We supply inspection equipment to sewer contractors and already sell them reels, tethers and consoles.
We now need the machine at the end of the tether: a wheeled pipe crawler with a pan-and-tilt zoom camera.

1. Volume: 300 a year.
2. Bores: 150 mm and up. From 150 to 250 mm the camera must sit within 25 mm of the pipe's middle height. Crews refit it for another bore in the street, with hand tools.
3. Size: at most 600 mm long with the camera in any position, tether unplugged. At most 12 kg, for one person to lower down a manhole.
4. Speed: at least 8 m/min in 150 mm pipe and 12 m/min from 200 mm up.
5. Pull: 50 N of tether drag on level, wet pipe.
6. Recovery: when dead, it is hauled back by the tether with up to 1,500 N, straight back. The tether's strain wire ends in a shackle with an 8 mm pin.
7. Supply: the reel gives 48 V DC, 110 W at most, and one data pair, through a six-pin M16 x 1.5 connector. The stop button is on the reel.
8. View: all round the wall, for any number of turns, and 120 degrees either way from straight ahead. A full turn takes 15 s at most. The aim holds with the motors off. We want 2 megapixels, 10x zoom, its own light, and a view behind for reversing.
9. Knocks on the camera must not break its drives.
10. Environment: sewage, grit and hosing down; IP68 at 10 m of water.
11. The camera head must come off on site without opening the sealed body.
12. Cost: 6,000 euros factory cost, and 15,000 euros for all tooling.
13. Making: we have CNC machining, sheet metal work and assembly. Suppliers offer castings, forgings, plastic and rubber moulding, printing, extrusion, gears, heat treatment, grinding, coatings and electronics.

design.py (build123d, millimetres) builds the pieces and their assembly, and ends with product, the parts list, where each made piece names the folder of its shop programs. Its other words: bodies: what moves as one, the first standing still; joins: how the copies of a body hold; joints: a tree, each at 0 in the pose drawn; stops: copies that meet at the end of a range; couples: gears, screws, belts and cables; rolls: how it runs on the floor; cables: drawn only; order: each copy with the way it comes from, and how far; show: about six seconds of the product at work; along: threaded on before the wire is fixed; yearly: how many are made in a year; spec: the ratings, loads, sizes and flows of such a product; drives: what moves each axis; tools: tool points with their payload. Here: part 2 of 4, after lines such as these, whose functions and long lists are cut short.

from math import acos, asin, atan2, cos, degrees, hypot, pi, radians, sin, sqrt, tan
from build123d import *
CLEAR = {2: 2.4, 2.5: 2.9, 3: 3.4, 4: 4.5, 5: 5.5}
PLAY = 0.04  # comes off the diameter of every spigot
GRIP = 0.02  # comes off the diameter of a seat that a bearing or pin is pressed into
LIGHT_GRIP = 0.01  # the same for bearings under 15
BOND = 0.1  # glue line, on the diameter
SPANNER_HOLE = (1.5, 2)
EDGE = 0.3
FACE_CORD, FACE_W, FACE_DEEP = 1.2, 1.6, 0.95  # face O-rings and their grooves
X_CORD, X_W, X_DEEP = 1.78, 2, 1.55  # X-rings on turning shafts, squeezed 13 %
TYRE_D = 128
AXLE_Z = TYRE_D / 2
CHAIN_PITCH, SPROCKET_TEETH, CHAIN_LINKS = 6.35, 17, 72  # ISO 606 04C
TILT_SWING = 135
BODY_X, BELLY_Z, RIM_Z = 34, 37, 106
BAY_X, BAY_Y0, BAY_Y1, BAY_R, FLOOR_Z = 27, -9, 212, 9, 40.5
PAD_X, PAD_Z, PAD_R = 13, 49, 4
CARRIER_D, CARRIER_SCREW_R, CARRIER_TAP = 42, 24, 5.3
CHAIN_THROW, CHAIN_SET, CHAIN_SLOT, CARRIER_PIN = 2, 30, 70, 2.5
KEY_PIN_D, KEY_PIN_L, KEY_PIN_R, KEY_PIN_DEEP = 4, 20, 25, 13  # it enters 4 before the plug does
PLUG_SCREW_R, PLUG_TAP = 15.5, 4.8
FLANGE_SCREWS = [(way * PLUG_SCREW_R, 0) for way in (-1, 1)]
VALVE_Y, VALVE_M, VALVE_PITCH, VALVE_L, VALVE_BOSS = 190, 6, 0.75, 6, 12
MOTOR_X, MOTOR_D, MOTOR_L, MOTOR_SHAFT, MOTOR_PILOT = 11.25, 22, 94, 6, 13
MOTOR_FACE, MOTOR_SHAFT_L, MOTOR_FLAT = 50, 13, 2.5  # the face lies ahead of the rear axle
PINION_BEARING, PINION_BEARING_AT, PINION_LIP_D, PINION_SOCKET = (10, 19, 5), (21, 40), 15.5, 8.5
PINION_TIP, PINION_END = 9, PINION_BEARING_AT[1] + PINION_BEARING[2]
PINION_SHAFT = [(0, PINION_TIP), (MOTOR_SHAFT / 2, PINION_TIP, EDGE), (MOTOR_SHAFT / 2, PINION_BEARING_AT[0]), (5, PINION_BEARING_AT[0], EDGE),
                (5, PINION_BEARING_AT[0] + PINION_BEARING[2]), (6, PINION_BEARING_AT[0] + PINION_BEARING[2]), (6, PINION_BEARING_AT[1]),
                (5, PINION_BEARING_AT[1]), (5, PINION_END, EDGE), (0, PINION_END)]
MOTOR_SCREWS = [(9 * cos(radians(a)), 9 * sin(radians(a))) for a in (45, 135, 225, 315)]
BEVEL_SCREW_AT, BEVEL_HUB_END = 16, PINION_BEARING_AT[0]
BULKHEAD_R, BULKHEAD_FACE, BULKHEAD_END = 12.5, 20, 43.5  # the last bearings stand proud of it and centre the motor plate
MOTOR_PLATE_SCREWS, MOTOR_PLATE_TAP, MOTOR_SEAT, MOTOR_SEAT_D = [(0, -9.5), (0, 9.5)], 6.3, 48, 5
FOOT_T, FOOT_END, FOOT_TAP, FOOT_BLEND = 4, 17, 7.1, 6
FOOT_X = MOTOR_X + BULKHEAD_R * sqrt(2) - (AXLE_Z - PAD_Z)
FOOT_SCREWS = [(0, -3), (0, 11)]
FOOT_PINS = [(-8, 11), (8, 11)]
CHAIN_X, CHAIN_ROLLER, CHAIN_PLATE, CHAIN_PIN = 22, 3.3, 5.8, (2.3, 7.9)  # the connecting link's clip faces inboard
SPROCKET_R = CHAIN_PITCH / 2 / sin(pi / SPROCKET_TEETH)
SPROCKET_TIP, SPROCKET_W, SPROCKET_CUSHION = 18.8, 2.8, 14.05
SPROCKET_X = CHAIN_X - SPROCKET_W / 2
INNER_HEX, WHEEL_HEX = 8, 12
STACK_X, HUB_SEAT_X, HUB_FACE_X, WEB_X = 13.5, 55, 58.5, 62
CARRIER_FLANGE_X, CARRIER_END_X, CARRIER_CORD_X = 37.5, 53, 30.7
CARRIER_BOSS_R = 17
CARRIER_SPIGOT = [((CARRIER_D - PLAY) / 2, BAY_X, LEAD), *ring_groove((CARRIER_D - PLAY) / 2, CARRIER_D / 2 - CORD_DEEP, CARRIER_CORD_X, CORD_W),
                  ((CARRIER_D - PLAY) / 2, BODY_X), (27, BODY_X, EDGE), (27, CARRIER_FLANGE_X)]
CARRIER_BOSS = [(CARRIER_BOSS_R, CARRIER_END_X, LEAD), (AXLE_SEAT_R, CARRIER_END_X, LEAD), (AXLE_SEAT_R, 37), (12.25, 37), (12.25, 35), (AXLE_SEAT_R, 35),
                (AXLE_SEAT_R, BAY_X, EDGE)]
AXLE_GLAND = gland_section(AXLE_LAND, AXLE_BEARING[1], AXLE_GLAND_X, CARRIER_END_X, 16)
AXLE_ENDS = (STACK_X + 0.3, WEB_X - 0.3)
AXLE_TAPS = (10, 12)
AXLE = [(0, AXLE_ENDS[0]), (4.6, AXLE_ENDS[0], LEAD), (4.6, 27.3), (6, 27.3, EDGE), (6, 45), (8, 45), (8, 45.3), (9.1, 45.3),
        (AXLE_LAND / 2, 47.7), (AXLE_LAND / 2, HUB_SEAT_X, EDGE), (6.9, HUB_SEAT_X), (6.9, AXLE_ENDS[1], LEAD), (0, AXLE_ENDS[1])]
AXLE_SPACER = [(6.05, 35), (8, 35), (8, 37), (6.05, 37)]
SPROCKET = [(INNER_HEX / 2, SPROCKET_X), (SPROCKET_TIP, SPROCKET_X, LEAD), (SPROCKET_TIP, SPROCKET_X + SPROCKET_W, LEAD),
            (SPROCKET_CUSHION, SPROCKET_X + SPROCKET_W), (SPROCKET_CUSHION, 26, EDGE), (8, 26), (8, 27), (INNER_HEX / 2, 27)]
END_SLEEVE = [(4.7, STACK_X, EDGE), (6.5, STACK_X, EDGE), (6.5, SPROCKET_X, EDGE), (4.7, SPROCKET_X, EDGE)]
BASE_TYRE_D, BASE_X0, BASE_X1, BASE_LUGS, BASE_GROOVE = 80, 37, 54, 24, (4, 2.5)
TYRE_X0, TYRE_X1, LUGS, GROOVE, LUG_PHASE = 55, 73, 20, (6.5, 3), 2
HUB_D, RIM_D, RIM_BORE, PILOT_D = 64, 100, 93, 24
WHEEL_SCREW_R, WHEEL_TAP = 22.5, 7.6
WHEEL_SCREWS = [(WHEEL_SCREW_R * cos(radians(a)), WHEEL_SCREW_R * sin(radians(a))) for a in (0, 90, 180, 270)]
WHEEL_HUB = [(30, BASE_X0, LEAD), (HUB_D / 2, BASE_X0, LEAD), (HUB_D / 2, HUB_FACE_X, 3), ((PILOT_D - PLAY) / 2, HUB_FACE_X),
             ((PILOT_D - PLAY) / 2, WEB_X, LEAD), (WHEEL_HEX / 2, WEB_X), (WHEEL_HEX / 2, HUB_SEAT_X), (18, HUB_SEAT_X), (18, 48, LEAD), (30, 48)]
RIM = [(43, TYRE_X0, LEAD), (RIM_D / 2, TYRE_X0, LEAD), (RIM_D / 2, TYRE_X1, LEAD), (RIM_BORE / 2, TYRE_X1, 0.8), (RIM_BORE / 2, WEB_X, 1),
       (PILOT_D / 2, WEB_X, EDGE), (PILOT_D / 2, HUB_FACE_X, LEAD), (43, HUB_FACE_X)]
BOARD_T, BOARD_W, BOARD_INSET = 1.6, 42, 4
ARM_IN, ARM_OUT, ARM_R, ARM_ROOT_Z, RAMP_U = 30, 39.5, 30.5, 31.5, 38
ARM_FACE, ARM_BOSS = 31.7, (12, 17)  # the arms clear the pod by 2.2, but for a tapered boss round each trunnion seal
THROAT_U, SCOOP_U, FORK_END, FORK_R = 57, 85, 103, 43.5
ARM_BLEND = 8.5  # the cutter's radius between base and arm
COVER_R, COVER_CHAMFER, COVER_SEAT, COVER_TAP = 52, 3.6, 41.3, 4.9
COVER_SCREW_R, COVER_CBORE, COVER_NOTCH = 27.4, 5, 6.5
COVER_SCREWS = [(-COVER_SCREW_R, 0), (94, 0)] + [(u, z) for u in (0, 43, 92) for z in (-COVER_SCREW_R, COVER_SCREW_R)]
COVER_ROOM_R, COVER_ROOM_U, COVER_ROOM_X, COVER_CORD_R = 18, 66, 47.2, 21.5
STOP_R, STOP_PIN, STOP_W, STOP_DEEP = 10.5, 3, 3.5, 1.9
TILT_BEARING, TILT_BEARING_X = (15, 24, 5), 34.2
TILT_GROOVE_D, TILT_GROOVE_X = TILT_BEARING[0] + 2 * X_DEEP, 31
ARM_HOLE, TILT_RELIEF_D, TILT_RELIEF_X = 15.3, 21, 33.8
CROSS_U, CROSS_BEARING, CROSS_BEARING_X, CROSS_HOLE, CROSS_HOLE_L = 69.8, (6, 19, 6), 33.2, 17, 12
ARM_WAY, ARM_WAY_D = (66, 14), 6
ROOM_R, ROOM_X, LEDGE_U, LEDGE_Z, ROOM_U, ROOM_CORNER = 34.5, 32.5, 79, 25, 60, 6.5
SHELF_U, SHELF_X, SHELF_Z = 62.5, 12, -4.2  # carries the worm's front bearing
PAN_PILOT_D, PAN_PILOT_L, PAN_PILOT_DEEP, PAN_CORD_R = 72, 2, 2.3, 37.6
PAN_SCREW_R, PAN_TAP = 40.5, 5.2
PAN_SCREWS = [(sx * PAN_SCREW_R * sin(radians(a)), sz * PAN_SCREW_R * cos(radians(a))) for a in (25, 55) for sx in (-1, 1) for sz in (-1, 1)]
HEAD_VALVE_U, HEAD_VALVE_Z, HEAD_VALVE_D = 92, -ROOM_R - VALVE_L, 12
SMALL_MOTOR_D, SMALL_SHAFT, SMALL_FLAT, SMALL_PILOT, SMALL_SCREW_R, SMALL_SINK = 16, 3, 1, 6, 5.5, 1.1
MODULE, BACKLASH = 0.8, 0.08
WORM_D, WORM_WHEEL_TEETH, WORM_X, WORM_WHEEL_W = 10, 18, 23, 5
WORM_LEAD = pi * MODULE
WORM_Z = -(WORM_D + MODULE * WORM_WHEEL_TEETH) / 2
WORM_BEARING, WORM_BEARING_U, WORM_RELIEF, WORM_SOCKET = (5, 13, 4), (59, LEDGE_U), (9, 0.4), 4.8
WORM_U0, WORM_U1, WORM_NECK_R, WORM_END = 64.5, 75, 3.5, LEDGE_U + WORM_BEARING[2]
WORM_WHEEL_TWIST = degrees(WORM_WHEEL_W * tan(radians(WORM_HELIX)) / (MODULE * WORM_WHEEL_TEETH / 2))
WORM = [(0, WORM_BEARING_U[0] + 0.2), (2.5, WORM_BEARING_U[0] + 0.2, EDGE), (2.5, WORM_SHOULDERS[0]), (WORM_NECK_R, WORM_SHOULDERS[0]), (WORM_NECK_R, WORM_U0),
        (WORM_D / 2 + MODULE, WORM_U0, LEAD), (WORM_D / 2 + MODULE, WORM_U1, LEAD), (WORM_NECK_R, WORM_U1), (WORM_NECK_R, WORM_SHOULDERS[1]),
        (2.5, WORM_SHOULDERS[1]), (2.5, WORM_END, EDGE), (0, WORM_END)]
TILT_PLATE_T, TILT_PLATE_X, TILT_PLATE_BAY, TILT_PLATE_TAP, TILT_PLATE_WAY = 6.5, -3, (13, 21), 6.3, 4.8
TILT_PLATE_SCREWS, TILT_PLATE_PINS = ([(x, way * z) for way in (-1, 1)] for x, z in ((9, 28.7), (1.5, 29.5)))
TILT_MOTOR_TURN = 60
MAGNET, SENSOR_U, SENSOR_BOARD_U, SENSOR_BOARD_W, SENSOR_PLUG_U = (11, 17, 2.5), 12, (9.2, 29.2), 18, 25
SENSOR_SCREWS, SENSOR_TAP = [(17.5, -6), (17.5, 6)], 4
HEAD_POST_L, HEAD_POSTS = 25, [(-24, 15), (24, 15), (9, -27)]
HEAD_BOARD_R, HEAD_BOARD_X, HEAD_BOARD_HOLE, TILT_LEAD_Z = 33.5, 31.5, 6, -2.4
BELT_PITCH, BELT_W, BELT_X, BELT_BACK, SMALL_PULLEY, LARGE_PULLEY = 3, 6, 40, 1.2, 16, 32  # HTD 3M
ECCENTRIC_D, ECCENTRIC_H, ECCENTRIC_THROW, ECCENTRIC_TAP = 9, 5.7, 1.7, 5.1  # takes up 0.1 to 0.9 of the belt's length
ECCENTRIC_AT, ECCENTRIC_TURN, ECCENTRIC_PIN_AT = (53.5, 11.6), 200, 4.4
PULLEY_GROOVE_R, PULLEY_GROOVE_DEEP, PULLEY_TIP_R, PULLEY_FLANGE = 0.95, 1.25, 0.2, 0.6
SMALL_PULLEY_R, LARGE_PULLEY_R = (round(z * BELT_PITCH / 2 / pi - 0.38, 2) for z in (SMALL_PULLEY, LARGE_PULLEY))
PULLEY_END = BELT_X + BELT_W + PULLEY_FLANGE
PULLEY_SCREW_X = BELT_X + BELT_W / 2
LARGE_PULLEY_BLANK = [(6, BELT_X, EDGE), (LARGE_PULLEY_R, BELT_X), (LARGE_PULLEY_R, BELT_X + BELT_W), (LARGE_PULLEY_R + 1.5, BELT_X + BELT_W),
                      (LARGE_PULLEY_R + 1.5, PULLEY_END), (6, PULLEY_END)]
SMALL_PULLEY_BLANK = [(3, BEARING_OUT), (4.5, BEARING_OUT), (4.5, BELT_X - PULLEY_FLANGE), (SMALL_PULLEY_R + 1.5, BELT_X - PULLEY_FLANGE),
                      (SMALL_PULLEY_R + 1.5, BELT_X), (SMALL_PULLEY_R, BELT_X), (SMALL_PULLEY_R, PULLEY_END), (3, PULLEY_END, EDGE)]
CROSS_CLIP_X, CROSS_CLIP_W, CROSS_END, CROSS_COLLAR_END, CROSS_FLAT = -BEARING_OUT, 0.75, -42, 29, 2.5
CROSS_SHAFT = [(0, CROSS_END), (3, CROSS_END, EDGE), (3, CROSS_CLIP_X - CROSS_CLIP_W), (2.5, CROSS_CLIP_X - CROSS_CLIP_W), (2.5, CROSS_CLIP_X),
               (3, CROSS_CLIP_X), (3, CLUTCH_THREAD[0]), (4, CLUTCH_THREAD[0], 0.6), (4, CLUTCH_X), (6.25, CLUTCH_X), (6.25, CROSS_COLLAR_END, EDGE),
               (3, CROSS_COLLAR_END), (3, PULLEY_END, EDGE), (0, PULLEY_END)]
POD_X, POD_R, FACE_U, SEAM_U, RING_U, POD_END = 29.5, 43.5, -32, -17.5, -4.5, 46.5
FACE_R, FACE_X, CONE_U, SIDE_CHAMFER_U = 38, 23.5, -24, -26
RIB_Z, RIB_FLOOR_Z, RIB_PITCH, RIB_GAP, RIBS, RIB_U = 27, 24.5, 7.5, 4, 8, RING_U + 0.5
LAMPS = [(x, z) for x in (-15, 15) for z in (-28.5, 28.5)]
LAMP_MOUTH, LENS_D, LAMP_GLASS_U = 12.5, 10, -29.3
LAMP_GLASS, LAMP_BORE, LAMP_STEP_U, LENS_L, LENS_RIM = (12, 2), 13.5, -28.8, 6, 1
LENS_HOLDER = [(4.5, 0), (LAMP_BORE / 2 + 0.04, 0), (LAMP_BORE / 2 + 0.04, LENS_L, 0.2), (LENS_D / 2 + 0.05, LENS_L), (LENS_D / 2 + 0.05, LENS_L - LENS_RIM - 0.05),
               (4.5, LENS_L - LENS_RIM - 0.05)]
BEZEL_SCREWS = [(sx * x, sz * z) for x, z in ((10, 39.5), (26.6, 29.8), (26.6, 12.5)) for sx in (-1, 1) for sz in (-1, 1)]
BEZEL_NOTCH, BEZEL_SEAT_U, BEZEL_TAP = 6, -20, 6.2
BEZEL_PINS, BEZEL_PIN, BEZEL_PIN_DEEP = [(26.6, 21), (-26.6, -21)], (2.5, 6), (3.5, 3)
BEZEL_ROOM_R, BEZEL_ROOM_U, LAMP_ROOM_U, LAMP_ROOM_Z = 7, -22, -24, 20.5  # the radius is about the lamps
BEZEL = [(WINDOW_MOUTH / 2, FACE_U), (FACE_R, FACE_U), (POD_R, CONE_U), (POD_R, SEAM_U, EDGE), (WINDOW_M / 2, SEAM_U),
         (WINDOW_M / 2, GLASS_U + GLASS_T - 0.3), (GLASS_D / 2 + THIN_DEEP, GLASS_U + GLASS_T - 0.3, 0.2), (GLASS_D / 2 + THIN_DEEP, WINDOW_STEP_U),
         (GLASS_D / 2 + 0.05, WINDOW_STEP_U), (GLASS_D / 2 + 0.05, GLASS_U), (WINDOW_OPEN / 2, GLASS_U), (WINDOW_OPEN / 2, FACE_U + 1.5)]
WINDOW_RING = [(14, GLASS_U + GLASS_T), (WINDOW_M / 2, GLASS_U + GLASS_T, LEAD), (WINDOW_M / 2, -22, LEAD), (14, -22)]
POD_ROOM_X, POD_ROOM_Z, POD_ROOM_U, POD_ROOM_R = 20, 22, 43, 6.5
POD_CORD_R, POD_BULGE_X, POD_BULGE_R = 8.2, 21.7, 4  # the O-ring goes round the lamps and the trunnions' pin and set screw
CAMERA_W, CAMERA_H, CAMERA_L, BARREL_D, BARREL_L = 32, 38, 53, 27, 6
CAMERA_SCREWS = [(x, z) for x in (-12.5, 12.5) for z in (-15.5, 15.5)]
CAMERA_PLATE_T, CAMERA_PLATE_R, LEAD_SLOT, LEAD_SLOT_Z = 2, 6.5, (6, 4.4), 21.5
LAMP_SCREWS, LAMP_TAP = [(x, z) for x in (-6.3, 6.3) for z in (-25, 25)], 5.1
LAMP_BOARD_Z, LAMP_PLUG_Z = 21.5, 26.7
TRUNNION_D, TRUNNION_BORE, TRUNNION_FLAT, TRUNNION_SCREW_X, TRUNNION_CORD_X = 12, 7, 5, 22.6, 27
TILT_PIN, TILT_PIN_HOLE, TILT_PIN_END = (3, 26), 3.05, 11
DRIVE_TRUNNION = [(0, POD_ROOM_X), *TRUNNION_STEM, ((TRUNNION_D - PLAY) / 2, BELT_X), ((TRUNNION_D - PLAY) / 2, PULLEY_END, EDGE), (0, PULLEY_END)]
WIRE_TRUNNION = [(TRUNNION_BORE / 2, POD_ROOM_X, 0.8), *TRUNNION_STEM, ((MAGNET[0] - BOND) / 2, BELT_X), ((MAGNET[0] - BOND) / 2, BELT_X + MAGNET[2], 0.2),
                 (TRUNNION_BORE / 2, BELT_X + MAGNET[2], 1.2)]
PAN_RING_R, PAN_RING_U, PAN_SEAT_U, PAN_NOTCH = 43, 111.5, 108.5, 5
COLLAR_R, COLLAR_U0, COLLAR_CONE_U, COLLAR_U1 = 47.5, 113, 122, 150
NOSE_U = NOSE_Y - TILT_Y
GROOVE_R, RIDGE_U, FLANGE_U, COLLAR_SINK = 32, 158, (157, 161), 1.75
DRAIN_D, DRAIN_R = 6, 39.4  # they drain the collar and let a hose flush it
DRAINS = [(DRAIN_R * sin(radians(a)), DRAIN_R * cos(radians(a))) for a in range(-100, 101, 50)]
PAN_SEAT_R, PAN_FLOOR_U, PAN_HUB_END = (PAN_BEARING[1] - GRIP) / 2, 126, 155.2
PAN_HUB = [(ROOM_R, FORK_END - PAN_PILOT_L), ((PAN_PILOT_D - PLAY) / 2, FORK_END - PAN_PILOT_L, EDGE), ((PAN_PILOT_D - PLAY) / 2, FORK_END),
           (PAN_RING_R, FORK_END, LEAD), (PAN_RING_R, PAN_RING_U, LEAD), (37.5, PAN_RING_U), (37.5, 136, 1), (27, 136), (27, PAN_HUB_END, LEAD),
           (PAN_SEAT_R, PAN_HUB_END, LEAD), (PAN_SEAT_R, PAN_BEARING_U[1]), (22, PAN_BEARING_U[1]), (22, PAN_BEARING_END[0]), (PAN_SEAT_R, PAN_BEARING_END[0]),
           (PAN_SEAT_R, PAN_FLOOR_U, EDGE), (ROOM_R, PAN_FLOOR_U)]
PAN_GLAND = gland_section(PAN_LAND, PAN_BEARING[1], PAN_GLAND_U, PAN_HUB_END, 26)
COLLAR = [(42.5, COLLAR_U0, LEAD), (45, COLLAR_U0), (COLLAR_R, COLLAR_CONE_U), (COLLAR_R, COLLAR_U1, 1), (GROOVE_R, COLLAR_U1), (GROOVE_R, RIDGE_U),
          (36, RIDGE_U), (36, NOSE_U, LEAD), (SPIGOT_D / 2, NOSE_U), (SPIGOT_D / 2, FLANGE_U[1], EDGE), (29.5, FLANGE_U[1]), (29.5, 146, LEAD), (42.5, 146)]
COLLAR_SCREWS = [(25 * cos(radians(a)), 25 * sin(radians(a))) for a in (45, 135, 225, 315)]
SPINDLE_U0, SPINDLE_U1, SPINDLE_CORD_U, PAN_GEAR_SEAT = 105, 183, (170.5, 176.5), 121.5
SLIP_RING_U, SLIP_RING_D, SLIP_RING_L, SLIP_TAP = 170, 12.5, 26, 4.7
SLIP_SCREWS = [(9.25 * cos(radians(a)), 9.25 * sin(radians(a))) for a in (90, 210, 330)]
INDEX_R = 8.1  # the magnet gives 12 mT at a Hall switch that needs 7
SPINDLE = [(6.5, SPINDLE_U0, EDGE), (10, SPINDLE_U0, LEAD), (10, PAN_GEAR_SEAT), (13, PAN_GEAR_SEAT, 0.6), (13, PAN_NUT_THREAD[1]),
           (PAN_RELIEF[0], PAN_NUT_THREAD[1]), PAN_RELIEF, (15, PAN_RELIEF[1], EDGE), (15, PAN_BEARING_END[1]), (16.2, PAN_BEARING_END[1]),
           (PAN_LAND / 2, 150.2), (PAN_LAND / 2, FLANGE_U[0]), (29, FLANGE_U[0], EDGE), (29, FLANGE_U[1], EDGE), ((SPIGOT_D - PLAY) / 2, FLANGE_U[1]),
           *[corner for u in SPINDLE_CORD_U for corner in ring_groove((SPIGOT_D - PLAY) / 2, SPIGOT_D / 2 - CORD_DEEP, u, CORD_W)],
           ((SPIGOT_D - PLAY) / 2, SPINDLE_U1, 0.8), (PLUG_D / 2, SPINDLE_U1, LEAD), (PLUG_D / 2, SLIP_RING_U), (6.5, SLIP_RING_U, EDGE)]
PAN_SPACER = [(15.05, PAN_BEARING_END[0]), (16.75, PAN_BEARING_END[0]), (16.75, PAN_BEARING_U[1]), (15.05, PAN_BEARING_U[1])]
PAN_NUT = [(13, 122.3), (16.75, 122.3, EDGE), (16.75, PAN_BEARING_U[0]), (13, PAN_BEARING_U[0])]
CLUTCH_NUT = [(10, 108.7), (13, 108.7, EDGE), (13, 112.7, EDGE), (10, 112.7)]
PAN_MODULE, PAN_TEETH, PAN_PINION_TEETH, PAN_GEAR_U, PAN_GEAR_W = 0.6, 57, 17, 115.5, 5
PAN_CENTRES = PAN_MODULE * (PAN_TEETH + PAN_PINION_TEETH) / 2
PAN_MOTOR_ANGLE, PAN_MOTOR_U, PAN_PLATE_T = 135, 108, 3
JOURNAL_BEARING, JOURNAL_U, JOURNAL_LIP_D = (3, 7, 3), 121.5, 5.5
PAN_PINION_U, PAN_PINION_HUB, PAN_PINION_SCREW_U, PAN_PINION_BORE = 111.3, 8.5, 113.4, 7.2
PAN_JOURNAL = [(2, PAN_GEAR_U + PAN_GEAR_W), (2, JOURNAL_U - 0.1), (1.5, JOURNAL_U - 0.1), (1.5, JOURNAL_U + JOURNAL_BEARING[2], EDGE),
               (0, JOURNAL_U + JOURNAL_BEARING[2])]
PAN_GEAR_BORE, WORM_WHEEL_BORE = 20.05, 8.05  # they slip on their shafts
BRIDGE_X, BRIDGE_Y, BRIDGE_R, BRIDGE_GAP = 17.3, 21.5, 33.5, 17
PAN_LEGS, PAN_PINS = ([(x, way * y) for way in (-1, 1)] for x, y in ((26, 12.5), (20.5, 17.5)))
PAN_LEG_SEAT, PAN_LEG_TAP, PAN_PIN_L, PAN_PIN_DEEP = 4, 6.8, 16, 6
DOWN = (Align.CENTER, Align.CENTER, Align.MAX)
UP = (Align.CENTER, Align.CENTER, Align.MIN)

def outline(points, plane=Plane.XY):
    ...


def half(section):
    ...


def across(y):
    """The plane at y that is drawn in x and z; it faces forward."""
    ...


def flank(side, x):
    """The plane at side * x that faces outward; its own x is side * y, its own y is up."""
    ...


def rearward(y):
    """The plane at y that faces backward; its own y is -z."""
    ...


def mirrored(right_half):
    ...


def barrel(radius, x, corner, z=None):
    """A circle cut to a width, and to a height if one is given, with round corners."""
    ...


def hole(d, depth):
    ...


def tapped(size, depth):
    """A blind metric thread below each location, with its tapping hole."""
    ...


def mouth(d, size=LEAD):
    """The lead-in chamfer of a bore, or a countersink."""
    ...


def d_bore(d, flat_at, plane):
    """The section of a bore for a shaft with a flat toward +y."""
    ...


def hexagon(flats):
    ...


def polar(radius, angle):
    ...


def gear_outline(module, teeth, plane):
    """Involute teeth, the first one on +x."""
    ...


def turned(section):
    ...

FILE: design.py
def make_front_carrier():
    """The axle is its z axis; spigot and flange lie off it toward +y."""
    with BuildPart() as part:
        with Locations((0, CHAIN_THROW)):
            add(turned([(0, BAY_X), *CARRIER_SPIGOT, (0, CARRIER_FLANGE_X)]))
        with Locations((0, 0, CARRIER_FLANGE_X)):
            hole(2 * CARRIER_BOSS_R, CARRIER_FLANGE_X - BAY_X)
        revolve(half([(CARRIER_BOSS_R, BAY_X), *CARRIER_BOSS]), Axis.Z)
        with BuildSketch(Plane.XY.offset(BODY_X)):
            for angle in range(45, 360, 90):
                with BuildLine(mode=Mode.PRIVATE) as slot:
                    CenterArc((0, CHAIN_THROW), CARRIER_SCREW_R, angle - CHAIN_SLOT / 2, CHAIN_SLOT)
                SlotArc(slot.wire(), CLEAR[3])
        extrude(amount=CARRIER_FLANGE_X - BODY_X, mode=Mode.SUBTRACT)
        with Locations([(way * CARRIER_SCREW_R, CHAIN_THROW, CARRIER_FLANGE_X) for way in (-1, 1)]):
            hole(CARRIER_PIN, CARRIER_FLANGE_X - BODY_X)
    return part.part


def make_axle_gland():
    return turned(AXLE_GLAND)


def make_axle():
    with BuildPart() as part:
        revolve(half(AXLE), Axis.Z)
        for flats, z0, z1 in ((INNER_HEX, AXLE_ENDS[0], AXLE[2][1]), (WHEEL_HEX, HUB_SEAT_X, AXLE_ENDS[1])):
            with BuildSketch(Plane.XY.offset(z0)):
                Circle(flats)
                RegularPolygon((flats - PLAY) / 2, 6, major_radius=False, mode=Mode.SUBTRACT)
            extrude(amount=z1 - z0, mode=Mode.SUBTRACT)
        with Locations(Pos(0, 0, AXLE_ENDS[0]) * Rot(180, 0, 0)):
            tapped(4, AXLE_TAPS[0])
        with Locations((0, 0, AXLE_ENDS[1])):
            tapped(5, AXLE_TAPS[1])
    return part.part


def make_axle_spacer():
    return turned(AXLE_SPACER)


def make_end_sleeve():
    """Takes the bevel gear's place on a front axle."""
    return turned(END_SLEEVE)


def make_sprocket():
    seat, slope = CHAIN_ROLLER / 2 + 0.05, radians(28)
    with BuildPart() as part:
        revolve(half(SPROCKET), Axis.Z)
        with BuildSketch(Plane.XY.offset(SPROCKET_X)):
            with PolarLocations(SPROCKET_R, SPROCKET_TEETH):
                Circle(seat)
                touch = (-seat * sin(slope), seat * cos(slope))
                out = (touch[0] + 3 * cos(slope), touch[1] + 3 * sin(slope))
                Polygon((touch[0], -touch[1]), (out[0], -out[1]), out, touch, align=None)
        extrude(amount=SPROCKET_W, mode=Mode.SUBTRACT)
        with BuildSketch(Plane.XY.offset(SPROCKET_X)):
            hexagon(INNER_HEX)
        extrude(amount=10, mode=Mode.SUBTRACT)
    return part.part


def make_pinion_shaft():
    with BuildPart() as part:
        revolve(half(PINION_SHAFT), Axis.Z)
        flat(MOTOR_FLAT, (PINION_TIP + BEVEL_HUB_END) / 2, BEVEL_HUB_END - PINION_TIP)
        extrude(d_bore(MOTOR_SHAFT + PLAY, MOTOR_FLAT, Plane.XY.offset(PINION_END)), PINION_SOCKET, dir=(0, 0, -1), mode=Mode.SUBTRACT)
    return part.part


def make_motor_plate():
    """Its z runs forward from the rear axle."""
    with BuildPart() as part:
        with BuildSketch(Plane.XY.offset(BULKHEAD_END)):
            SlotCenterToCenter(2 * MOTOR_X, 2 * BULKHEAD_R)
            with Locations(MOTOR_PLATE_SCREWS):
                Circle(CLEAR[3] / 2, mode=Mode.SUBTRACT)
        extrude(amount=MOTOR_FACE - BULKHEAD_END)
        with Locations([Pos(x, 0, BULKHEAD_END) * Rot(180, 0, 0) for x in (-MOTOR_X, MOTOR_X)]):
            hole(PINION_BEARING[1] + PLAY, PINION_END - BULKHEAD_END)
            mouth(PINION_BEARING[1] + PLAY, EDGE)
            hole(PINION_LIP_D, MOTOR_SEAT - BULKHEAD_END)
            hole(MOTOR_PILOT, MOTOR_FACE - BULKHEAD_END)
            with Locations(MOTOR_SCREWS):
                hole(MOTOR_SEAT_D, MOTOR_SEAT - BULKHEAD_END)
                hole(CLEAR[2.5], MOTOR_FACE - BULKHEAD_END)
    return part.part


def make_motor_bracket():
    """Its origin lies under the rear axle, on the body's pad."""
    axis_z, slant = AXLE_Z - PAD_Z, BULKHEAD_R / sqrt(2)
    with BuildPart() as part:
        with BuildSketch() as foot:
            add(outline(mirrored([(3 * MOTOR_X, -BULKHEAD_END), (3 * MOTOR_X, -BULKHEAD_FACE), (FOOT_X, -BULKHEAD_FACE), (FOOT_X, FOOT_END, 2)])))
            fillet([v for v in foot.vertices() if abs(v.Y + BULKHEAD_FACE) < 0.01 and abs(v.X) < 2 * MOTOR_X], FOOT_BLEND)
        extrude(amount=FOOT_T, dir=(0, 0, 1))
        with Locations((0, -BULKHEAD_END)):
            Box(6 * MOTOR_X, BULKHEAD_END - BULKHEAD_FACE, 2 * axis_z, align=(Align.CENTER, Align.MIN, Align.MIN))
        with BuildSketch(across(FOOT_END)):
            with Locations((0, axis_z)):
                SlotCenterToCenter(2 * MOTOR_X, 2 * BULKHEAD_R)
            Polygon(*mirrored([(FOOT_X, 0), (MOTOR_X + slant, axis_z - slant)]), align=None)
        extrude(amount=FOOT_END + BULKHEAD_END, mode=Mode.INTERSECT)
        with Locations(across(-BULKHEAD_END) * Pos(0, axis_z)):
            with Locations([(x, 0) for x in (-MOTOR_X, MOTOR_X)]):
                hole(PINION_BEARING[1] - GRIP, BULKHEAD_END - PINION_BEARING_AT[0])
                mouth(PINION_BEARING[1] - GRIP)
                hole(PINION_LIP_D, BULKHEAD_END - BULKHEAD_FACE)
            with Locations(MOTOR_PLATE_SCREWS):
                tapped(3, MOTOR_PLATE_TAP)
        with Locations([(x, y, FOOT_T) for x, y in FOOT_SCREWS]):
            hole(CLEAR[4], FOOT_T)
        with Locations([(x, y, FOOT_T) for x, y in FOOT_PINS]):
            hole(3.05, FOOT_T)
    return part.part


# ================================================================ wheels
def make_wheel_hub():
    with BuildPart() as part:
        revolve(half(WHEEL_HUB), Axis.Z)
        with BuildSketch(Plane.XY.offset(HUB_SEAT_X)):
            hexagon(WHEEL_HEX)
        extrude(amount=WEB_X - HUB_SEAT_X, mode=Mode.SUBTRACT)
        with Locations([(x, y, HUB_FACE_X) for x, y in WHEEL_SCREWS]):
            tapped(4, WHEEL_TAP)
    return part.part


def make_rim():
    with BuildPart() as part:
        revolve(half(RIM), Axis.Z)
        with Locations([(x, y, WEB_X) for x, y in WHEEL_SCREWS]):
            hole(CLEAR[4], WEB_X - HUB_FACE_X)
    return part.part


def tyre(bore, outside, width, lugs, groove, shoulder):
    """A lugged ring about its middle plane."""
    (wide, deep), r = groove, outside / 2
    with BuildPart() as part:
        revolve(half([((bore + BOND) / 2, -width / 2), (r, -width / 2), (r, width / 2), ((bore + BOND) / 2, width / 2)]), Axis.Z)
        fillet(part.edges().filter_by(GeomType.CIRCLE).group_by(SortBy.RADIUS)[-1], shoulder)
        with BuildSketch():
            with PolarLocations(r, lugs):
                Polygon((-deep, -wide / 2 + 0.6), (0.5, -wide / 2 - 0.1), (0.5, wide / 2 + 0.1), (-deep, wide / 2 - 0.6), align=None)
        extrude(amount=width, both=True, mode=Mode.SUBTRACT)
    return part.part


def make_road_tyre():
    return tyre(RIM_D, TYRE_D, TYRE_X1 - TYRE_X0, LUGS, GROOVE, 3.5)


def make_base_tyre():
    return tyre(HUB_D, BASE_TYRE_D, BASE_X1 - BASE_X0, BASE_LUGS, BASE_GROOVE, 2)


# ================================================================ pan joint
def make_spindle():
    with BuildPart() as part:
        revolve(half(SPINDLE), Axis.Z)
        with Locations([(x, y, FLANGE_U[1]) for x, y in COLLAR_SCREWS]):
            hole(3, FLANGE_U[1] - FLANGE_U[0])
        with Locations((0, KEY_PIN_R, FLANGE_U[1])):
            hole(KEY_PIN_D - GRIP, FLANGE_U[1] - FLANGE_U[0])
        with Locations([(x, y, SLIP_RING_U) for x, y in SLIP_SCREWS]):
            tapped(2, SLIP_TAP)
        with Locations([(x, y, SPINDLE_U1) for x, y in FLANGE_SCREWS]):
            tapped(3, PLUG_TAP)
        with Locations(Pos(0, -INDEX_R, SPINDLE_U0) * Rot(180, 0, 0)):
            hole(2.05, 3)
    return part.part


def make_collar():
    with BuildPart() as part:
        revolve(half(COLLAR), Axis.Z)
        with Locations([(x, y, NOSE_U) for x, y in COLLAR_SCREWS]):
            hole(CLEAR[3], NOSE_U - FLANGE_U[1])
            mouth(CLEAR[3], COLLAR_SINK)
        with Locations((0, KEY_PIN_R, NOSE_U)):
            hole(KEY_PIN_D + 0.1, NOSE_U - FLANGE_U[1])
        with Locations([(x, y, COLLAR_U1) for x, y in DRAINS]):
            hole(DRAIN_D, 5)
    return part.part


def at_pan_motor(points):
    turn = radians(PAN_MOTOR_ANGLE)
    return [(x * cos(turn) - y * sin(turn), x * sin(turn) + y * cos(turn)) for x, y in points]


def make_pan_hub():
    with BuildPart() as part:
        revolve(half(PAN_HUB), Axis.Z)
        with Locations([(x, y, PAN_RING_U) for x, y in PAN_SCREWS]):
            hole(CLEAR[2.5], PAN_RING_U - FORK_END)
        with BuildSketch(Plane.XY.offset(PAN_SEAT_U)):
            for x, y in PAN_SCREWS:
                with Locations(Rot(0, 0, degrees(atan2(y, x))) * Pos(PAN_SCREW_R + PAN_NOTCH / 2, 0)):
                    SlotCenterToCenter(PAN_NOTCH, PAN_NOTCH)
        extrude(amount=PAN_RING_U - PAN_SEAT_U, mode=Mode.SUBTRACT)
        with Locations([Pos(x, y, PAN_FLOOR_U) * Rot(180, 0, 0) for x, y in at_pan_motor(PAN_LEGS) + [(x, -z) for x, z in HEAD_POSTS]]):
            tapped(3, PAN_LEG_TAP)
        with Locations([Pos(x, y, PAN_FLOOR_U) * Rot(180, 0, 0) for x, y in at_pan_motor(PAN_PINS)]):
            hole(3 - GRIP, PAN_PIN_DEEP)
            hole(2.8, PAN_PIN_DEEP + 1)
    return part.part


def make_pan_gland():
    return turned(PAN_GLAND)


def make_pan_spacer():
    return turned(PAN_SPACER)


def spanner_holes(section, face):
    radius = (min(c[0] for c in section) + max(c[0] for c in section)) / 2
    return [(x, 0, face) for x in (-radius, radius)]


def ring_nut(section, face, way):
    """A round nut with two pin holes in one face."""
    with BuildPart() as part:
        revolve(half(section), Axis.Z)
        with Locations([Pos(at) * Rot(90 - 90 * way, 0, 0) for at in spanner_holes(section, face)]):
            hole(*SPANNER_HOLE)
    return part.part


def make_pan_nut():
    return ring_nut(PAN_NUT, PAN_NUT[0][1], -1)


def make_pan_clutch_nut():
    return ring_nut(CLUTCH_NUT, CLUTCH_NUT[0][1], -1)


def make_pan_gear():
    with BuildPart() as part:
        extrude(gear_outline(PAN_MODULE, PAN_TEETH, Plane.XY.offset(PAN_GEAR_U)), PAN_GEAR_W, dir=(0, 0, 1))
        with Locations((0, 0, PAN_GEAR_U + PAN_GEAR_W)):
            hole(PAN_GEAR_BORE, PAN_GEAR_W)
    return part.part


def make_pan_pinion():
    with BuildPart() as part:
        extrude(gear_outline(PAN_MODULE, PAN_PINION_TEETH, Plane.XY.offset(PAN_GEAR_U)), PAN_GEAR_W, dir=(0, 0, 1))
        revolve(half([(0, PAN_GEAR_U + PAN_GEAR_W), *PAN_JOURNAL]), Axis.Z)
        with Locations(Pos(0, 0, PAN_PINION_U) * Rot(180, 0, 0)):
            Cylinder(PAN_PINION_HUB / 2, PAN_GEAR_U - PAN_PINION_U, align=DOWN)
            hole(SMALL_SHAFT, PAN_PINION_BORE)
            hole(SMALL_SHAFT - 0.2, PAN_PINION_BORE + 0.5)
        with Locations(flank(1, PAN_PINION_HUB / 2) * Pos(0, PAN_PINION_SCREW_U)):
            hole(2.5, PAN_PINION_HUB / 2)
    return part.part


def bridge_outline(u):
    """Shared by pan bracket and pan bridge, with the holes for their screws and dowels; the pan axis is their z axis."""
    with BuildSketch(Plane.XY.offset(u)) as sketch:
        Circle(BRIDGE_R)
        with Locations((BRIDGE_X, 0)):
            Rectangle(BRIDGE_R, 2 * BRIDGE_Y, align=(Align.MIN, Align.CENTER), mode=Mode.INTERSECT)
        fillet(sketch.vertices(), 2)
        for places, d in ((PAN_LEGS, CLEAR[3]), (PAN_PINS, 3.02)):
            with Locations(places):
                Circle(d / 2, mode=Mode.SUBTRACT)
    return sketch.sketch


def make_pan_bracket():
    """Carries the motor, and stands astride the pinion."""
    with BuildPart() as part:
        extrude(bridge_outline(PAN_MOTOR_U), JOURNAL_U - PAN_MOTOR_U, dir=(0, 0, 1))
        with Locations((PAN_CENTRES, 0, PAN_MOTOR_U + PAN_PLATE_T)):
            Box(BRIDGE_R, BRIDGE_GAP, 20, align=UP, mode=Mode.SUBTRACT)
            hole(SMALL_PILOT, PAN_PLATE_T)
            with Locations([(0, way * SMALL_SCREW_R) for way in (-1, 1)]):
                hole(CLEAR[2], PAN_PLATE_T)
                mouth(CLEAR[2], SMALL_SINK)
        with Locations([Pos(x, y, PAN_MOTOR_U) * Rot(180, 0, 0) for x, y in PAN_LEGS]):
            hole(6, PAN_LEG_SEAT)
    return part.part


def make_pan_bridge():
    """Lies under the bracket and carries the pinion's bearing."""
    with BuildPart() as part:
        extrude(bridge_outline(JOURNAL_U), PAN_FLOOR_U - JOURNAL_U, dir=(0, 0, 1))
        with Locations(Pos(PAN_CENTRES, 0, JOURNAL_U) * Rot(180, 0, 0)):
            hole(JOURNAL_BEARING[1] - LIGHT_GRIP, JOURNAL_BEARING[2])
            mouth(JOURNAL_BEARING[1] - LIGHT_GRIP, EDGE)
            hole(JOURNAL_LIP_D, PAN_FLOOR_U - JOURNAL_U)
    return part.part


# ================================================================ fork, covers and tilt drive
def arm_outline(plane):
    with BuildSketch(plane) as sketch:
        with BuildLine():
            Polyline((0, ARM_R), (RAMP_U, ARM_R), (THROAT_U, ARM_ROOT_Z), (FORK_END, ARM_ROOT_Z),
                     (FORK_END, -ARM_ROOT_Z), (THROAT_U, -ARM_ROOT_Z), (RAMP_U, -ARM_R), (0, -ARM_R))
            ThreePointArc((0, -ARM_R), (-ARM_R, 0), (0, ARM_R))
        make_face()
    return sketch.sketch


def worm_seat(depth):
    hole(WORM_BEARING[1] - LIGHT_GRIP, depth)
    hole(WORM_RELIEF[0], depth + WORM_RELIEF[1])
    mouth(WORM_BEARING[1] - LIGHT_GRIP, EDGE)

def make_fork():
    with BuildPart() as part:
        # round base, scooped toward the throat, and the two arms
        with BuildSketch(across(FORK_END)) as base:
            Circle(FORK_R)
            Rectangle(2 * ARM_OUT, 2 * FORK_R, mode=Mode.INTERSECT)
            Rectangle(2 * ARM_OUT, 2 * ARM_ROOT_Z)
            fillet([v for v in base.vertices() if abs(v.X) < ARM_OUT - 1 and abs(abs(v.Y) - ARM_ROOT_Z) < 0.01], ARM_BLEND)
        extrude(amount=FORK_END - THROAT_U)
        for way in (-1, 1):
            scoop = [(THROAT_U, way * ARM_ROOT_Z), (SCOOP_U, way * FORK_R), (SCOOP_U, way * (FORK_R + 1)), (THROAT_U, way * (FORK_R + 1))]
            extrude(outline(scoop, Plane.YZ), ARM_OUT, both=True, mode=Mode.SUBTRACT)
        for x in (-ARM_OUT, ARM_FACE):
            extrude(arm_outline(Plane.YZ.offset(x)), ARM_OUT - ARM_FACE, dir=(1, 0, 0))
        for side in (-1, 1):
            with Locations(flank(side, ARM_FACE)):
                Cone(*ARM_BOSS, ARM_FACE - ARM_IN, align=DOWN)
        # motor room, with a ledge for the tilt plate
        extrude(across(FORK_END) * barrel(ROOM_R, ROOM_X, ROOM_CORNER), FORK_END - LEDGE_U, dir=(0, -1, 0), mode=Mode.SUBTRACT)
        worm_room = barrel(ROOM_R - 0.5, ROOM_X - 0.5, ROOM_CORNER, LEDGE_Z)
        extrude(across(LEDGE_U) * worm_room, LEDGE_U - SHELF_U, dir=(0, -1, 0), mode=Mode.SUBTRACT)
        with BuildSketch(across(SHELF_U)) as floor:
            add(worm_room)
            with Locations((SHELF_X, SHELF_Z)):
                Rectangle(ROOM_R, ROOM_R, align=(Align.MIN, Align.MAX), mode=Mode.SUBTRACT)
            fillet([v for v in floor.vertices() if (abs(v.X - SHELF_X) < 0.01) != (abs(v.Y - SHELF_Z) < 0.01)], ROOM_CORNER)
        extrude(amount=SHELF_U - ROOM_U, mode=Mode.SUBTRACT)
        with Locations(rearward(SHELF_U) * Pos(WORM_X, -WORM_Z)):
            worm_seat(SHELF_U - WORM_BEARING_U[0])
        with BuildSketch(across(FORK_END)):
            Circle(PAN_CORD_R + FACE_W / 2)
            Circle(PAN_CORD_R - FACE_W / 2, mode=Mode.SUBTRACT)
        extrude(amount=FACE_DEEP, mode=Mode.SUBTRACT)
        with Locations(rearward(FORK_END)):
            hole(PAN_PILOT_D, PAN_PILOT_DEEP)
            with Locations(PAN_SCREWS):
                tapped(2.5, PAN_TAP)
        with Locations(rearward(LEDGE_U)):
            with Locations(TILT_PLATE_SCREWS):
                tapped(3, TILT_PLATE_TAP)
            with Locations(TILT_PLATE_PINS):
                hole(3 - GRIP, 5)
                hole(2.8, 6)
        # seats of the trunnions and of the cross shaft, in line
        for side in (-1, 1):
            with Locations(flank(side, ARM_OUT)):
                hole(TILT_BEARING[1] - GRIP, ARM_OUT - TILT_BEARING_X)
                hole(TILT_RELIEF_D, ARM_OUT - TILT_RELIEF_X)
                hole(ARM_HOLE, ARM_OUT - ARM_IN)
                with Locations((0, 0, TILT_GROOVE_X + X_W - ARM_OUT)):
                    hole(TILT_GROOVE_D, X_W)
                mouth(TILT_BEARING[1] - GRIP, EDGE)
                with Locations((side * CROSS_U, 0)):
                    hole(CROSS_BEARING[1] - GRIP, ARM_OUT - CROSS_BEARING_X)
                    hole(CROSS_HOLE, CROSS_HOLE_L)
                    mouth(CROSS_BEARING[1] - GRIP, EDGE)
                with Locations([(side * u, z) for u, z in COVER_SCREWS]):
                    tapped(2.5, COVER_TAP)
        with Locations(flank(1, ARM_OUT) * Pos(*ECCENTRIC_AT)):
            tapped(3, ECCENTRIC_TAP)
        with Locations(flank(-1, ARM_OUT) * Pos(-ARM_WAY[0], ARM_WAY[1])):
            hole(ARM_WAY_D, 16)
        with Locations([flank(-1, ARM_OUT) * Pos(-u, z) for u, z in SENSOR_SCREWS]):
            tapped(2, SENSOR_TAP)
        with Locations(Pos(0, HEAD_VALVE_U, -FORK_R) * Rot(180, 0, 0)):
            hole(HEAD_VALVE_D, FORK_R + HEAD_VALVE_Z)
            hole(VALVE_M, 12)
    return part.part


def cover_slot(radius, plane):
    with BuildSketch(plane) as sketch:
        with Locations((COVER_ROOM_U / 2, 0)):
            SlotCenterToCenter(COVER_ROOM_U, 2 * radius)
    return sketch.sketch


def make_arm_cover():
    seam = Plane.YZ.offset(ARM_OUT)
    with BuildPart() as part:
        extrude(arm_outline(seam), COVER_R - ARM_OUT + 1, dir=(1, 0, 0))
        with BuildSketch(across(FORK_END)):
            Circle(COVER_R)
        extrude(amount=FORK_END + ARM_R + 1, mode=Mode.INTERSECT)
        # the bevel round the nose follows the crown and runs out at top and bottom
        sections = []
        for angle in range(-90, 91, 15):
            turn = radians(angle)
            foot = sqrt(COVER_R**2 - (ARM_R * sin(turn)) ** 2) - (COVER_CHAMFER + 0.6) * cos(turn) + 0.6
            radial = Plane((0, 0, 0), x_dir=(0, -cos(turn), sin(turn)), z_dir=(0, sin(turn), cos(turn)))
            sections.append(outline([(ARM_R + 1, foot - 1.2), (ARM_R + 1, foot + 6), (ARM_R - 5, foot + 6)], radial))
        loft(sections, mode=Mode.SUBTRACT)
        # room for the belt or the wires, O-ring groove and the tilt stop's track
        extrude(cover_slot(COVER_ROOM_R, seam), COVER_ROOM_X - ARM_OUT, mode=Mode.SUBTRACT)
        extrude(cover_slot(COVER_CORD_R + FACE_W / 2, seam) - cover_slot(COVER_CORD_R - FACE_W / 2, seam), FACE_DEEP, dir=(1, 0, 0), mode=Mode.SUBTRACT)
        swing = TILT_SWING - degrees((STOP_W - STOP_PIN) / 2 / STOP_R)
        with BuildSketch(Plane.YZ.offset(COVER_ROOM_X)):
            with BuildLine(mode=Mode.PRIVATE) as track:
                CenterArc((0, 0), STOP_R, -swing, 2 * swing)
            SlotArc(track.wire(), STOP_W)
        extrude(amount=STOP_DEEP, mode=Mode.SUBTRACT)
        with Locations(flank(1, COVER_R)):
            with Locations(COVER_SCREWS):
                hole(CLEAR[2.5], COVER_R - ARM_OUT)
            with Locations(COVER_SCREWS[1:]):
                hole(COVER_CBORE, COVER_R - COVER_SEAT)
        with BuildSketch(Plane.YZ.offset(COVER_SEAT)):
            with Locations((-COVER_SCREW_R - COVER_NOTCH / 2, 0)):
                SlotCenterToCenter(COVER_NOTCH, COVER_NOTCH)
        extrude(amount=COVER_R, mode=Mode.SUBTRACT)
    return part.part


def tilt_motor_screws():
    return [(WORM_X + x, -WORM_Z - z) for x, z in (polar(way * SMALL_SCREW_R, radians(TILT_MOTOR_TURN)) for way in (-1, 1))]


def make_tilt_plate():
    """Carries the tilt motor and the worm's rear bearing; it leaves the middle and the right half open. Its y is down."""
    sunk = WORM_BEARING[2] + WORM_RELIEF[1]
    with BuildPart() as part:
        with BuildSketch():
            add(barrel(ROOM_R - 0.5, ROOM_X - 0.5, ROOM_CORNER))
            with Locations((TILT_PLATE_X, 0)):
                Rectangle(ROOM_R, 2 * ROOM_R, align=(Align.MAX, Align.CENTER), mode=Mode.SUBTRACT)
            RectangleRounded(2 * TILT_PLATE_BAY[0], 2 * TILT_PLATE_BAY[1], ROOM_CORNER, mode=Mode.SUBTRACT)
            for places, d in ((TILT_PLATE_SCREWS, CLEAR[3]), (TILT_PLATE_PINS, 3.02), ([(WORM_X, -WORM_Z)], SMALL_PILOT)):
                with Locations(places):
                    Circle(d / 2, mode=Mode.SUBTRACT)
        extrude(amount=TILT_PLATE_T)
        with Locations(Pos(WORM_X, -WORM_Z) * Rot(180, 0, 0)):
            worm_seat(WORM_BEARING[2])
        with Locations([Pos(x, y) * Rot(180, 0, 0) for x, y in tilt_motor_screws()]):
            hole(TILT_PLATE_WAY, sunk)
            hole(CLEAR[2], TILT_PLATE_T)
            with Locations((0, 0, -sunk)):
                mouth(CLEAR[2], SMALL_SINK)
    return part.part


def make_head_board():
    """Its y is up and its parts face the fork. Both motors pass through notches, and the slip ring's lead through the middle."""
    (pan_x, pan_y), notch = at_pan_motor([(PAN_CENTRES, 0)])[0], SMALL_MOTOR_D + 2
    with BuildPart() as part:
        with BuildSketch():
            add(barrel(HEAD_BOARD_R, HEAD_BOARD_X, 0))
            for x, z in ((pan_x, -pan_y), (WORM_X, WORM_Z)):
                with Locations(Pos(x, z) * Rot(0, 0, degrees(atan2(z, x))) * Pos(notch / 2, 0)):
                    SlotCenterToCenter(notch, notch, mode=Mode.SUBTRACT)
            with Locations((0, 0), (WORM_X, TILT_LEAD_Z - 1)):
                Circle(HEAD_BOARD_HOLE / 2, mode=Mode.SUBTRACT)
            with Locations(HEAD_POSTS):
                Circle(1.6, mode=Mode.SUBTRACT)
        extrude(amount=BOARD_T)
    return part.part


def make_sensor_board():
    """Its x runs backward from the tilt axis."""
    with BuildPart() as part:
        with BuildSketch():
            with Locations((SENSOR_BOARD_U[0], 0)):
                RectangleRounded(SENSOR_BOARD_U[1] - SENSOR_BOARD_U[0], SENSOR_BOARD_W, 2, align=(Align.MIN, Align.CENTER))
            with Locations(SENSOR_SCREWS):
                Circle(1.1, mode=Mode.SUBTRACT)
        extrude(amount=BOARD_T)
    return part.part


WORM_GAP_ROOT = WORM_LEAD / 2 + BACKLASH - 2.5 * MODULE * tan(radians(20))


def make_worm():
    root, top = WORM_D / 2 - 1.25 * MODULE, WORM_D / 2 + MODULE + 0.1
    wide = WORM_GAP_ROOT / 2 + (top - root) * tan(radians(20))
    gap = half([(root, -WORM_GAP_ROOT / 2), (top, -wide), (top, wide), (root, WORM_GAP_ROOT / 2)])
    one_turn = Solid.sweep(gap.face(), Wire([Edge.make_helix(WORM_LEAD, WORM_LEAD, WORM_D / 2)]), is_frenet=True)
    with BuildPart() as part:
        revolve(half(WORM), Axis.Z)
        for k in range(-3, 3):
            with Locations((0, 0, CROSS_U + k * WORM_LEAD)):
                add(one_turn, mode=Mode.SUBTRACT)
        extrude(d_bore(SMALL_SHAFT + PLAY, SMALL_FLAT, Plane.XY.offset(WORM_END)), WORM_SOCKET, dir=(0, 0, -1), mode=Mode.SUBTRACT)
    return part.part


def make_worm_wheel():
    with BuildPart() as part:
        add(Solid.extrude_linear_with_rotation(gear_outline(MODULE, WORM_WHEEL_TEETH, Plane.XY).face(), (0, 0, 0), (0, 0, WORM_WHEEL_W), WORM_WHEEL_TWIST))
        with Locations((0, 0, WORM_WHEEL_W)):
            hole(WORM_WHEEL_BORE, WORM_WHEEL_W)
    return part.part


def flat(at, z, length, way=1):
    """A set screw's flat on a shaft about z, facing way * y."""
    with Locations((0, way * (at + 5), z)):
        Box(20, 10, length, mode=Mode.SUBTRACT)


def make_cross_shaft():
    with BuildPart() as part:
        revolve(half(CROSS_SHAFT), Axis.Z)
        flat(CROSS_FLAT, PULLEY_SCREW_X, 4)
    return part.part


def make_drive_trunnion():
    with BuildPart() as part:
        revolve(half(DRIVE_TRUNNION), Axis.Z)
        for at in (across(-TRUNNION_D) * Pos(0, TRUNNION_SCREW_X), flank(1, TRUNNION_D) * Pos(0, PULLEY_SCREW_X)):
            with Locations(at):
                hole(TILT_PIN_HOLE, 2 * TRUNNION_D)
    return part.part


def make_wire_trunnion():
    with BuildPart() as part:
        revolve(half(WIRE_TRUNNION), Axis.Z)
        flat(TRUNNION_FLAT, TRUNNION_SCREW_X, 4, -1)
    return part.part


def pulley_grooves(radius, teeth):
    with BuildSketch() as toothed:
        Circle(radius)
        with PolarLocations(radius - PULLEY_GROOVE_DEEP + PULLEY_GROOVE_R + 1, teeth):
            SlotCenterToCenter(2, 2 * PULLEY_GROOVE_R, mode=Mode.SUBTRACT)
        fillet([v for v in toothed.vertices() if hypot(v.X, v.Y) > radius - 0.01], PULLEY_TIP_R)
    with BuildSketch(Plane.XY.offset(BELT_X)) as sketch:
        Circle(radius + 0.5)
        add(toothed.sketch, rotation=180 / teeth, mode=Mode.SUBTRACT)
    return sketch.sketch


def make_large_pulley():
    with BuildPart() as part:
        revolve(half(LARGE_PULLEY_BLANK), Axis.Z)
        extrude(pulley_grooves(LARGE_PULLEY_R, LARGE_PULLEY), BELT_W, dir=(0, 0, 1), mode=Mode.SUBTRACT)
        with Locations(flank(1, LARGE_PULLEY_R + 1) * Pos(0, PULLEY_SCREW_X)):
            hole(TILT_PIN_HOLE, 2 * LARGE_PULLEY_R + 2)
        with Locations((0, STOP_R, PULLEY_END)):
            hole(STOP_PIN - GRIP, PULLEY_END - BELT_X)
    return part.part


def make_small_pulley():
    with BuildPart() as part:
        revolve(half(SMALL_PULLEY_BLANK), Axis.Z)
        extrude(pulley_grooves(SMALL_PULLEY_R, SMALL_PULLEY), PULLEY_END - BELT_X, dir=(0, 0, 1), mode=Mode.SUBTRACT)
        with Locations(rearward(SMALL_PULLEY_R) * Pos(0, -PULLEY_SCREW_X)):
            hole(2.5, SMALL_PULLEY_R)
    return part.part


def make_eccentric():
    """Turns about its screw, presses on the back of the belt and is clamped there."""
    with BuildPart() as part:
        Cylinder(ECCENTRIC_D / 2, ECCENTRIC_H, align=UP)
        with Locations((-ECCENTRIC_THROW, 0, ECCENTRIC_H)):
            hole(CLEAR[3], ECCENTRIC_H)
            with Locations((ECCENTRIC_PIN_AT, 0)):
                hole(*SPANNER_HOLE)
    return part.part


# ================================================================ pod
def round_lamps(radius):
    """A rectangle whose corners are round about the four lamps."""
    with BuildSketch() as sketch:
        RectangleRounded(2 * (LAMPS[-1][0] + radius), 2 * (LAMPS[-1][1] + radius), radius)
    return sketch.sketch


def pod_cord(offset_by):
    with BuildSketch() as sketch:
        add(round_lamps(POD_CORD_R + offset_by))
        with Locations([(way * POD_BULGE_X, 0) for way in (-1, 1)]):
            Circle(POD_BULGE_R + offset_by)
        fillet([v for v in sketch.vertices() if 1 < abs(v.Y) < 2 * POD_BULGE_R], POD_BULGE_R - offset_by)
    return sketch.sketch


def make_pod_housing():
    with BuildPart() as part:
        extrude(across(SEAM_U) * barrel(POD_R, POD_X, 0), RING_U - SEAM_U, dir=(0, 1, 0))
        with BuildSketch(across(RING_U)):
            Rectangle(2 * POD_X, 2 * RIB_Z)
        extrude(amount=RING_U - POD_END)
        # cooling ribs
        for way in (-1, 1):
            with BuildSketch(Plane.XY.offset(way * RIB_FLOOR_Z)):
                with Locations((0, RIB_U + 30)):
                    with GridLocations(RIB_PITCH, 1, RIBS + 1, 1):
                        SlotOverall(60, RIB_GAP, rotation=90)
            extrude(amount=way * (RIB_Z - RIB_FLOOR_Z), mode=Mode.SUBTRACT)
        with BuildSketch(across(SEAM_U)):
            RectangleRounded(2 * POD_ROOM_X, 2 * POD_ROOM_Z, POD_ROOM_R)
        extrude(amount=SEAM_U - POD_ROOM_U, mode=Mode.SUBTRACT)
        extrude(across(SEAM_U) * (pod_cord(FACE_W / 2) - pod_cord(-FACE_W / 2)), FACE_DEEP, dir=(0, 1, 0), mode=Mode.SUBTRACT)
        for side in (-1, 1):
            with Locations(flank(side, POD_X)):
                hole(TRUNNION_D, POD_X - POD_ROOM_X)
                mouth(TRUNNION_D)
        with Locations(across(SEAM_U)):
            with Locations(BEZEL_SCREWS):
                tapped(2.5, BEZEL_TAP)
            with Locations(LAMP_SCREWS):
                tapped(2, LAMP_TAP)
            with Locations(BEZEL_PINS):
                hole(BEZEL_PIN[0] - GRIP, BEZEL_PIN_DEEP[0])
                hole(BEZEL_PIN[0] - 0.2, BEZEL_PIN_DEEP[0] + 1)
            with Locations((-TRUNNION_SCREW_X, 0)):
                hole(3, -SEAM_U)
            with Locations((TRUNNION_SCREW_X, 0)):
                hole(TILT_PIN_HOLE, TILT_PIN_END + 0.2 - SEAM_U)
    return part.part


def make_bezel():
    """Built about z, like the other round pieces of the head."""
    with BuildPart() as part:
        revolve(half(BEZEL), Axis.Z)
        sides = mirrored([(FACE_X, FACE_U), (POD_X, SIDE_CHAMFER_U), (POD_X, SEAM_U)])
        extrude(half(sides), POD_R + 1, both=True, mode=Mode.INTERSECT)
        # room for the camera plate and the lamp boards
        extrude(Pos(0, 0, SEAM_U) * round_lamps(BEZEL_ROOM_R), BEZEL_ROOM_U - SEAM_U, mode=Mode.SUBTRACT)
        with BuildSketch(Plane.XY.offset(BEZEL_ROOM_U)) as lamp_rooms:
            add(round_lamps(BEZEL_ROOM_R))
            Rectangle(80, 2 * LAMP_ROOM_Z, mode=Mode.SUBTRACT)
            fillet([v for v in lamp_rooms.vertices() if abs(abs(v.Y) - LAMP_ROOM_Z) < 0.01], 2.1)
        extrude(amount=LAMP_ROOM_U - BEZEL_ROOM_U, mode=Mode.SUBTRACT)
        # lamp ports: the seats of O-ring and glass behind a lip
        with Locations([(x, y, SEAM_U) for x, y in LAMPS]):
            hole(LAMP_BORE, SEAM_U - LAMP_STEP_U)
            hole(LAMP_GLASS[0] + 0.1, SEAM_U - LAMP_GLASS_U)
            hole(LENS_D, SEAM_U - FACE_U)
        with Locations([Pos(x, y, FACE_U) * Rot(180, 0, 0) for x, y in LAMPS]):
            mouth(LENS_D, (LAMP_MOUTH - LENS_D) / 2)
        with Locations([(x, -z, SEAM_U) for x, z in BEZEL_PINS]):
            hole(BEZEL_PIN[0] + 0.05, BEZEL_PIN_DEEP[1])
        # screw notches, open to the rim
        with BuildSketch(Plane.XY.offset(FACE_U)):
            for x, y in BEZEL_SCREWS:
                with Locations(Pos(x, y) * Rot(0, 0, notch_angle(x, y)) * Pos(BEZEL_NOTCH / 2, 0)):
                    SlotCenterToCenter(BEZEL_NOTCH, BEZEL_NOTCH)
        extrude(amount=BEZEL_SEAT_U - FACE_U, mode=Mode.SUBTRACT)
        with Locations([(x, y, SEAM_U) for x, y in BEZEL_SCREWS]):
            hole(CLEAR[2.5], SEAM_U - BEZEL_SEAT_U)
    return part.part


def notch_angle(x, y):
    return degrees(atan2(y if abs(y) > 20 else 0, x))


def make_window_ring():
    return ring_nut(WINDOW_RING, WINDOW_RING[-1][1], 1)


def make_lens_holder():
    """Its z runs forward from the lamp board."""
    return turned(LENS_HOLDER)


def lead_slots():
    """The lamps' leads come through plate and board here."""
    with BuildSketch() as sketch:
        with Locations([(0, way * LEAD_SLOT_Z) for way in (-1, 1)]):
            RectangleRounded(*LEAD_SLOT, 1.5)
    return sketch.sketch


def make_camera_plate():
    with BuildPart() as part:
        with BuildSketch():
            add(round_lamps(CAMERA_PLATE_R))
            Circle(BARREL_D / 2 + 0.2, mode=Mode.SUBTRACT)
            with Locations(CAMERA_SCREWS + LAMP_SCREWS):
                Circle(CLEAR[2] / 2, mode=Mode.SUBTRACT)
            add(lead_slots(), mode=Mode.SUBTRACT)
        extrude(amount=CAMERA_PLATE_T)
    return part.part


def make_lamp_board():
    with BuildPart() as part:
        with BuildSketch():
            add(round_lamps(CAMERA_PLATE_R))
            with Locations((0, LAMP_BOARD_Z)):
                Rectangle(80, 80, align=(Align.CENTER, Align.MAX), mode=Mode.SUBTRACT)
            add(lead_slots(), mode=Mode.SUBTRACT)
            with Locations([p for p in LAMP_SCREWS if p[1] > 0]):
                Circle(1.1, mode=Mode.SUBTRACT)
        extrude(amount=BOARD_T)
    return part.part


# ================================================================ bought parts
CAP_HEAD = {2: 3.8, 2.5: 4.5, 3: 5.5, 4: 7, 5: 8.5}
CAP_KEY = {2: 1.5, 2.5: 2, 3: 2.5, 4: 3, 5: 4}
SMALL_KEY = {2: 1.3, 2.5: 1.5, 3: 2, 4: 2.5, 5: 3}


def screw(size, length, head, key, key_deep):
    """Shank toward -z, under a head given as a section."""
    with BuildPart() as part:
        revolve(half([(0, -length), (size / 2, -length, 0.12 * size), *head]), Axis.Z)
        with BuildSketch(Plane.XY.offset(head[-1][1])):
            hexagon(key)
        extrude(amount=-key_deep, mode=Mode.SUBTRACT)
    return part.part


def cap_screw(size, length):
    r = CAP_HEAD[size] / 2
    return screw(size, length, [(size / 2, 0), (r, 0), (r, size, 0.1 * size), (0, size)], CAP_KEY[size], 0.55 * size)


def button_screw(size, length):
    r, high = 0.95 * size, 0.55 * size
    head = [(size / 2, 0), (r, 0), (r, 0.15 * high), (0.85 * r, 0.5 * high), (0.42 * r, high), (0, high)]
    return screw(size, length, head, SMALL_KEY[size], 0.35 * size)


def countersunk_screw(size, length):
    return screw(size, length, [(size / 2, -0.62 * size), (1.12 * size, 0), (0, 0)], SMALL_KEY[size], 0.35 * size)


def set_screw(size, length):
    return screw(size, length, [(size / 2, 0), (0, 0)], size / 2, 0.4 * size)
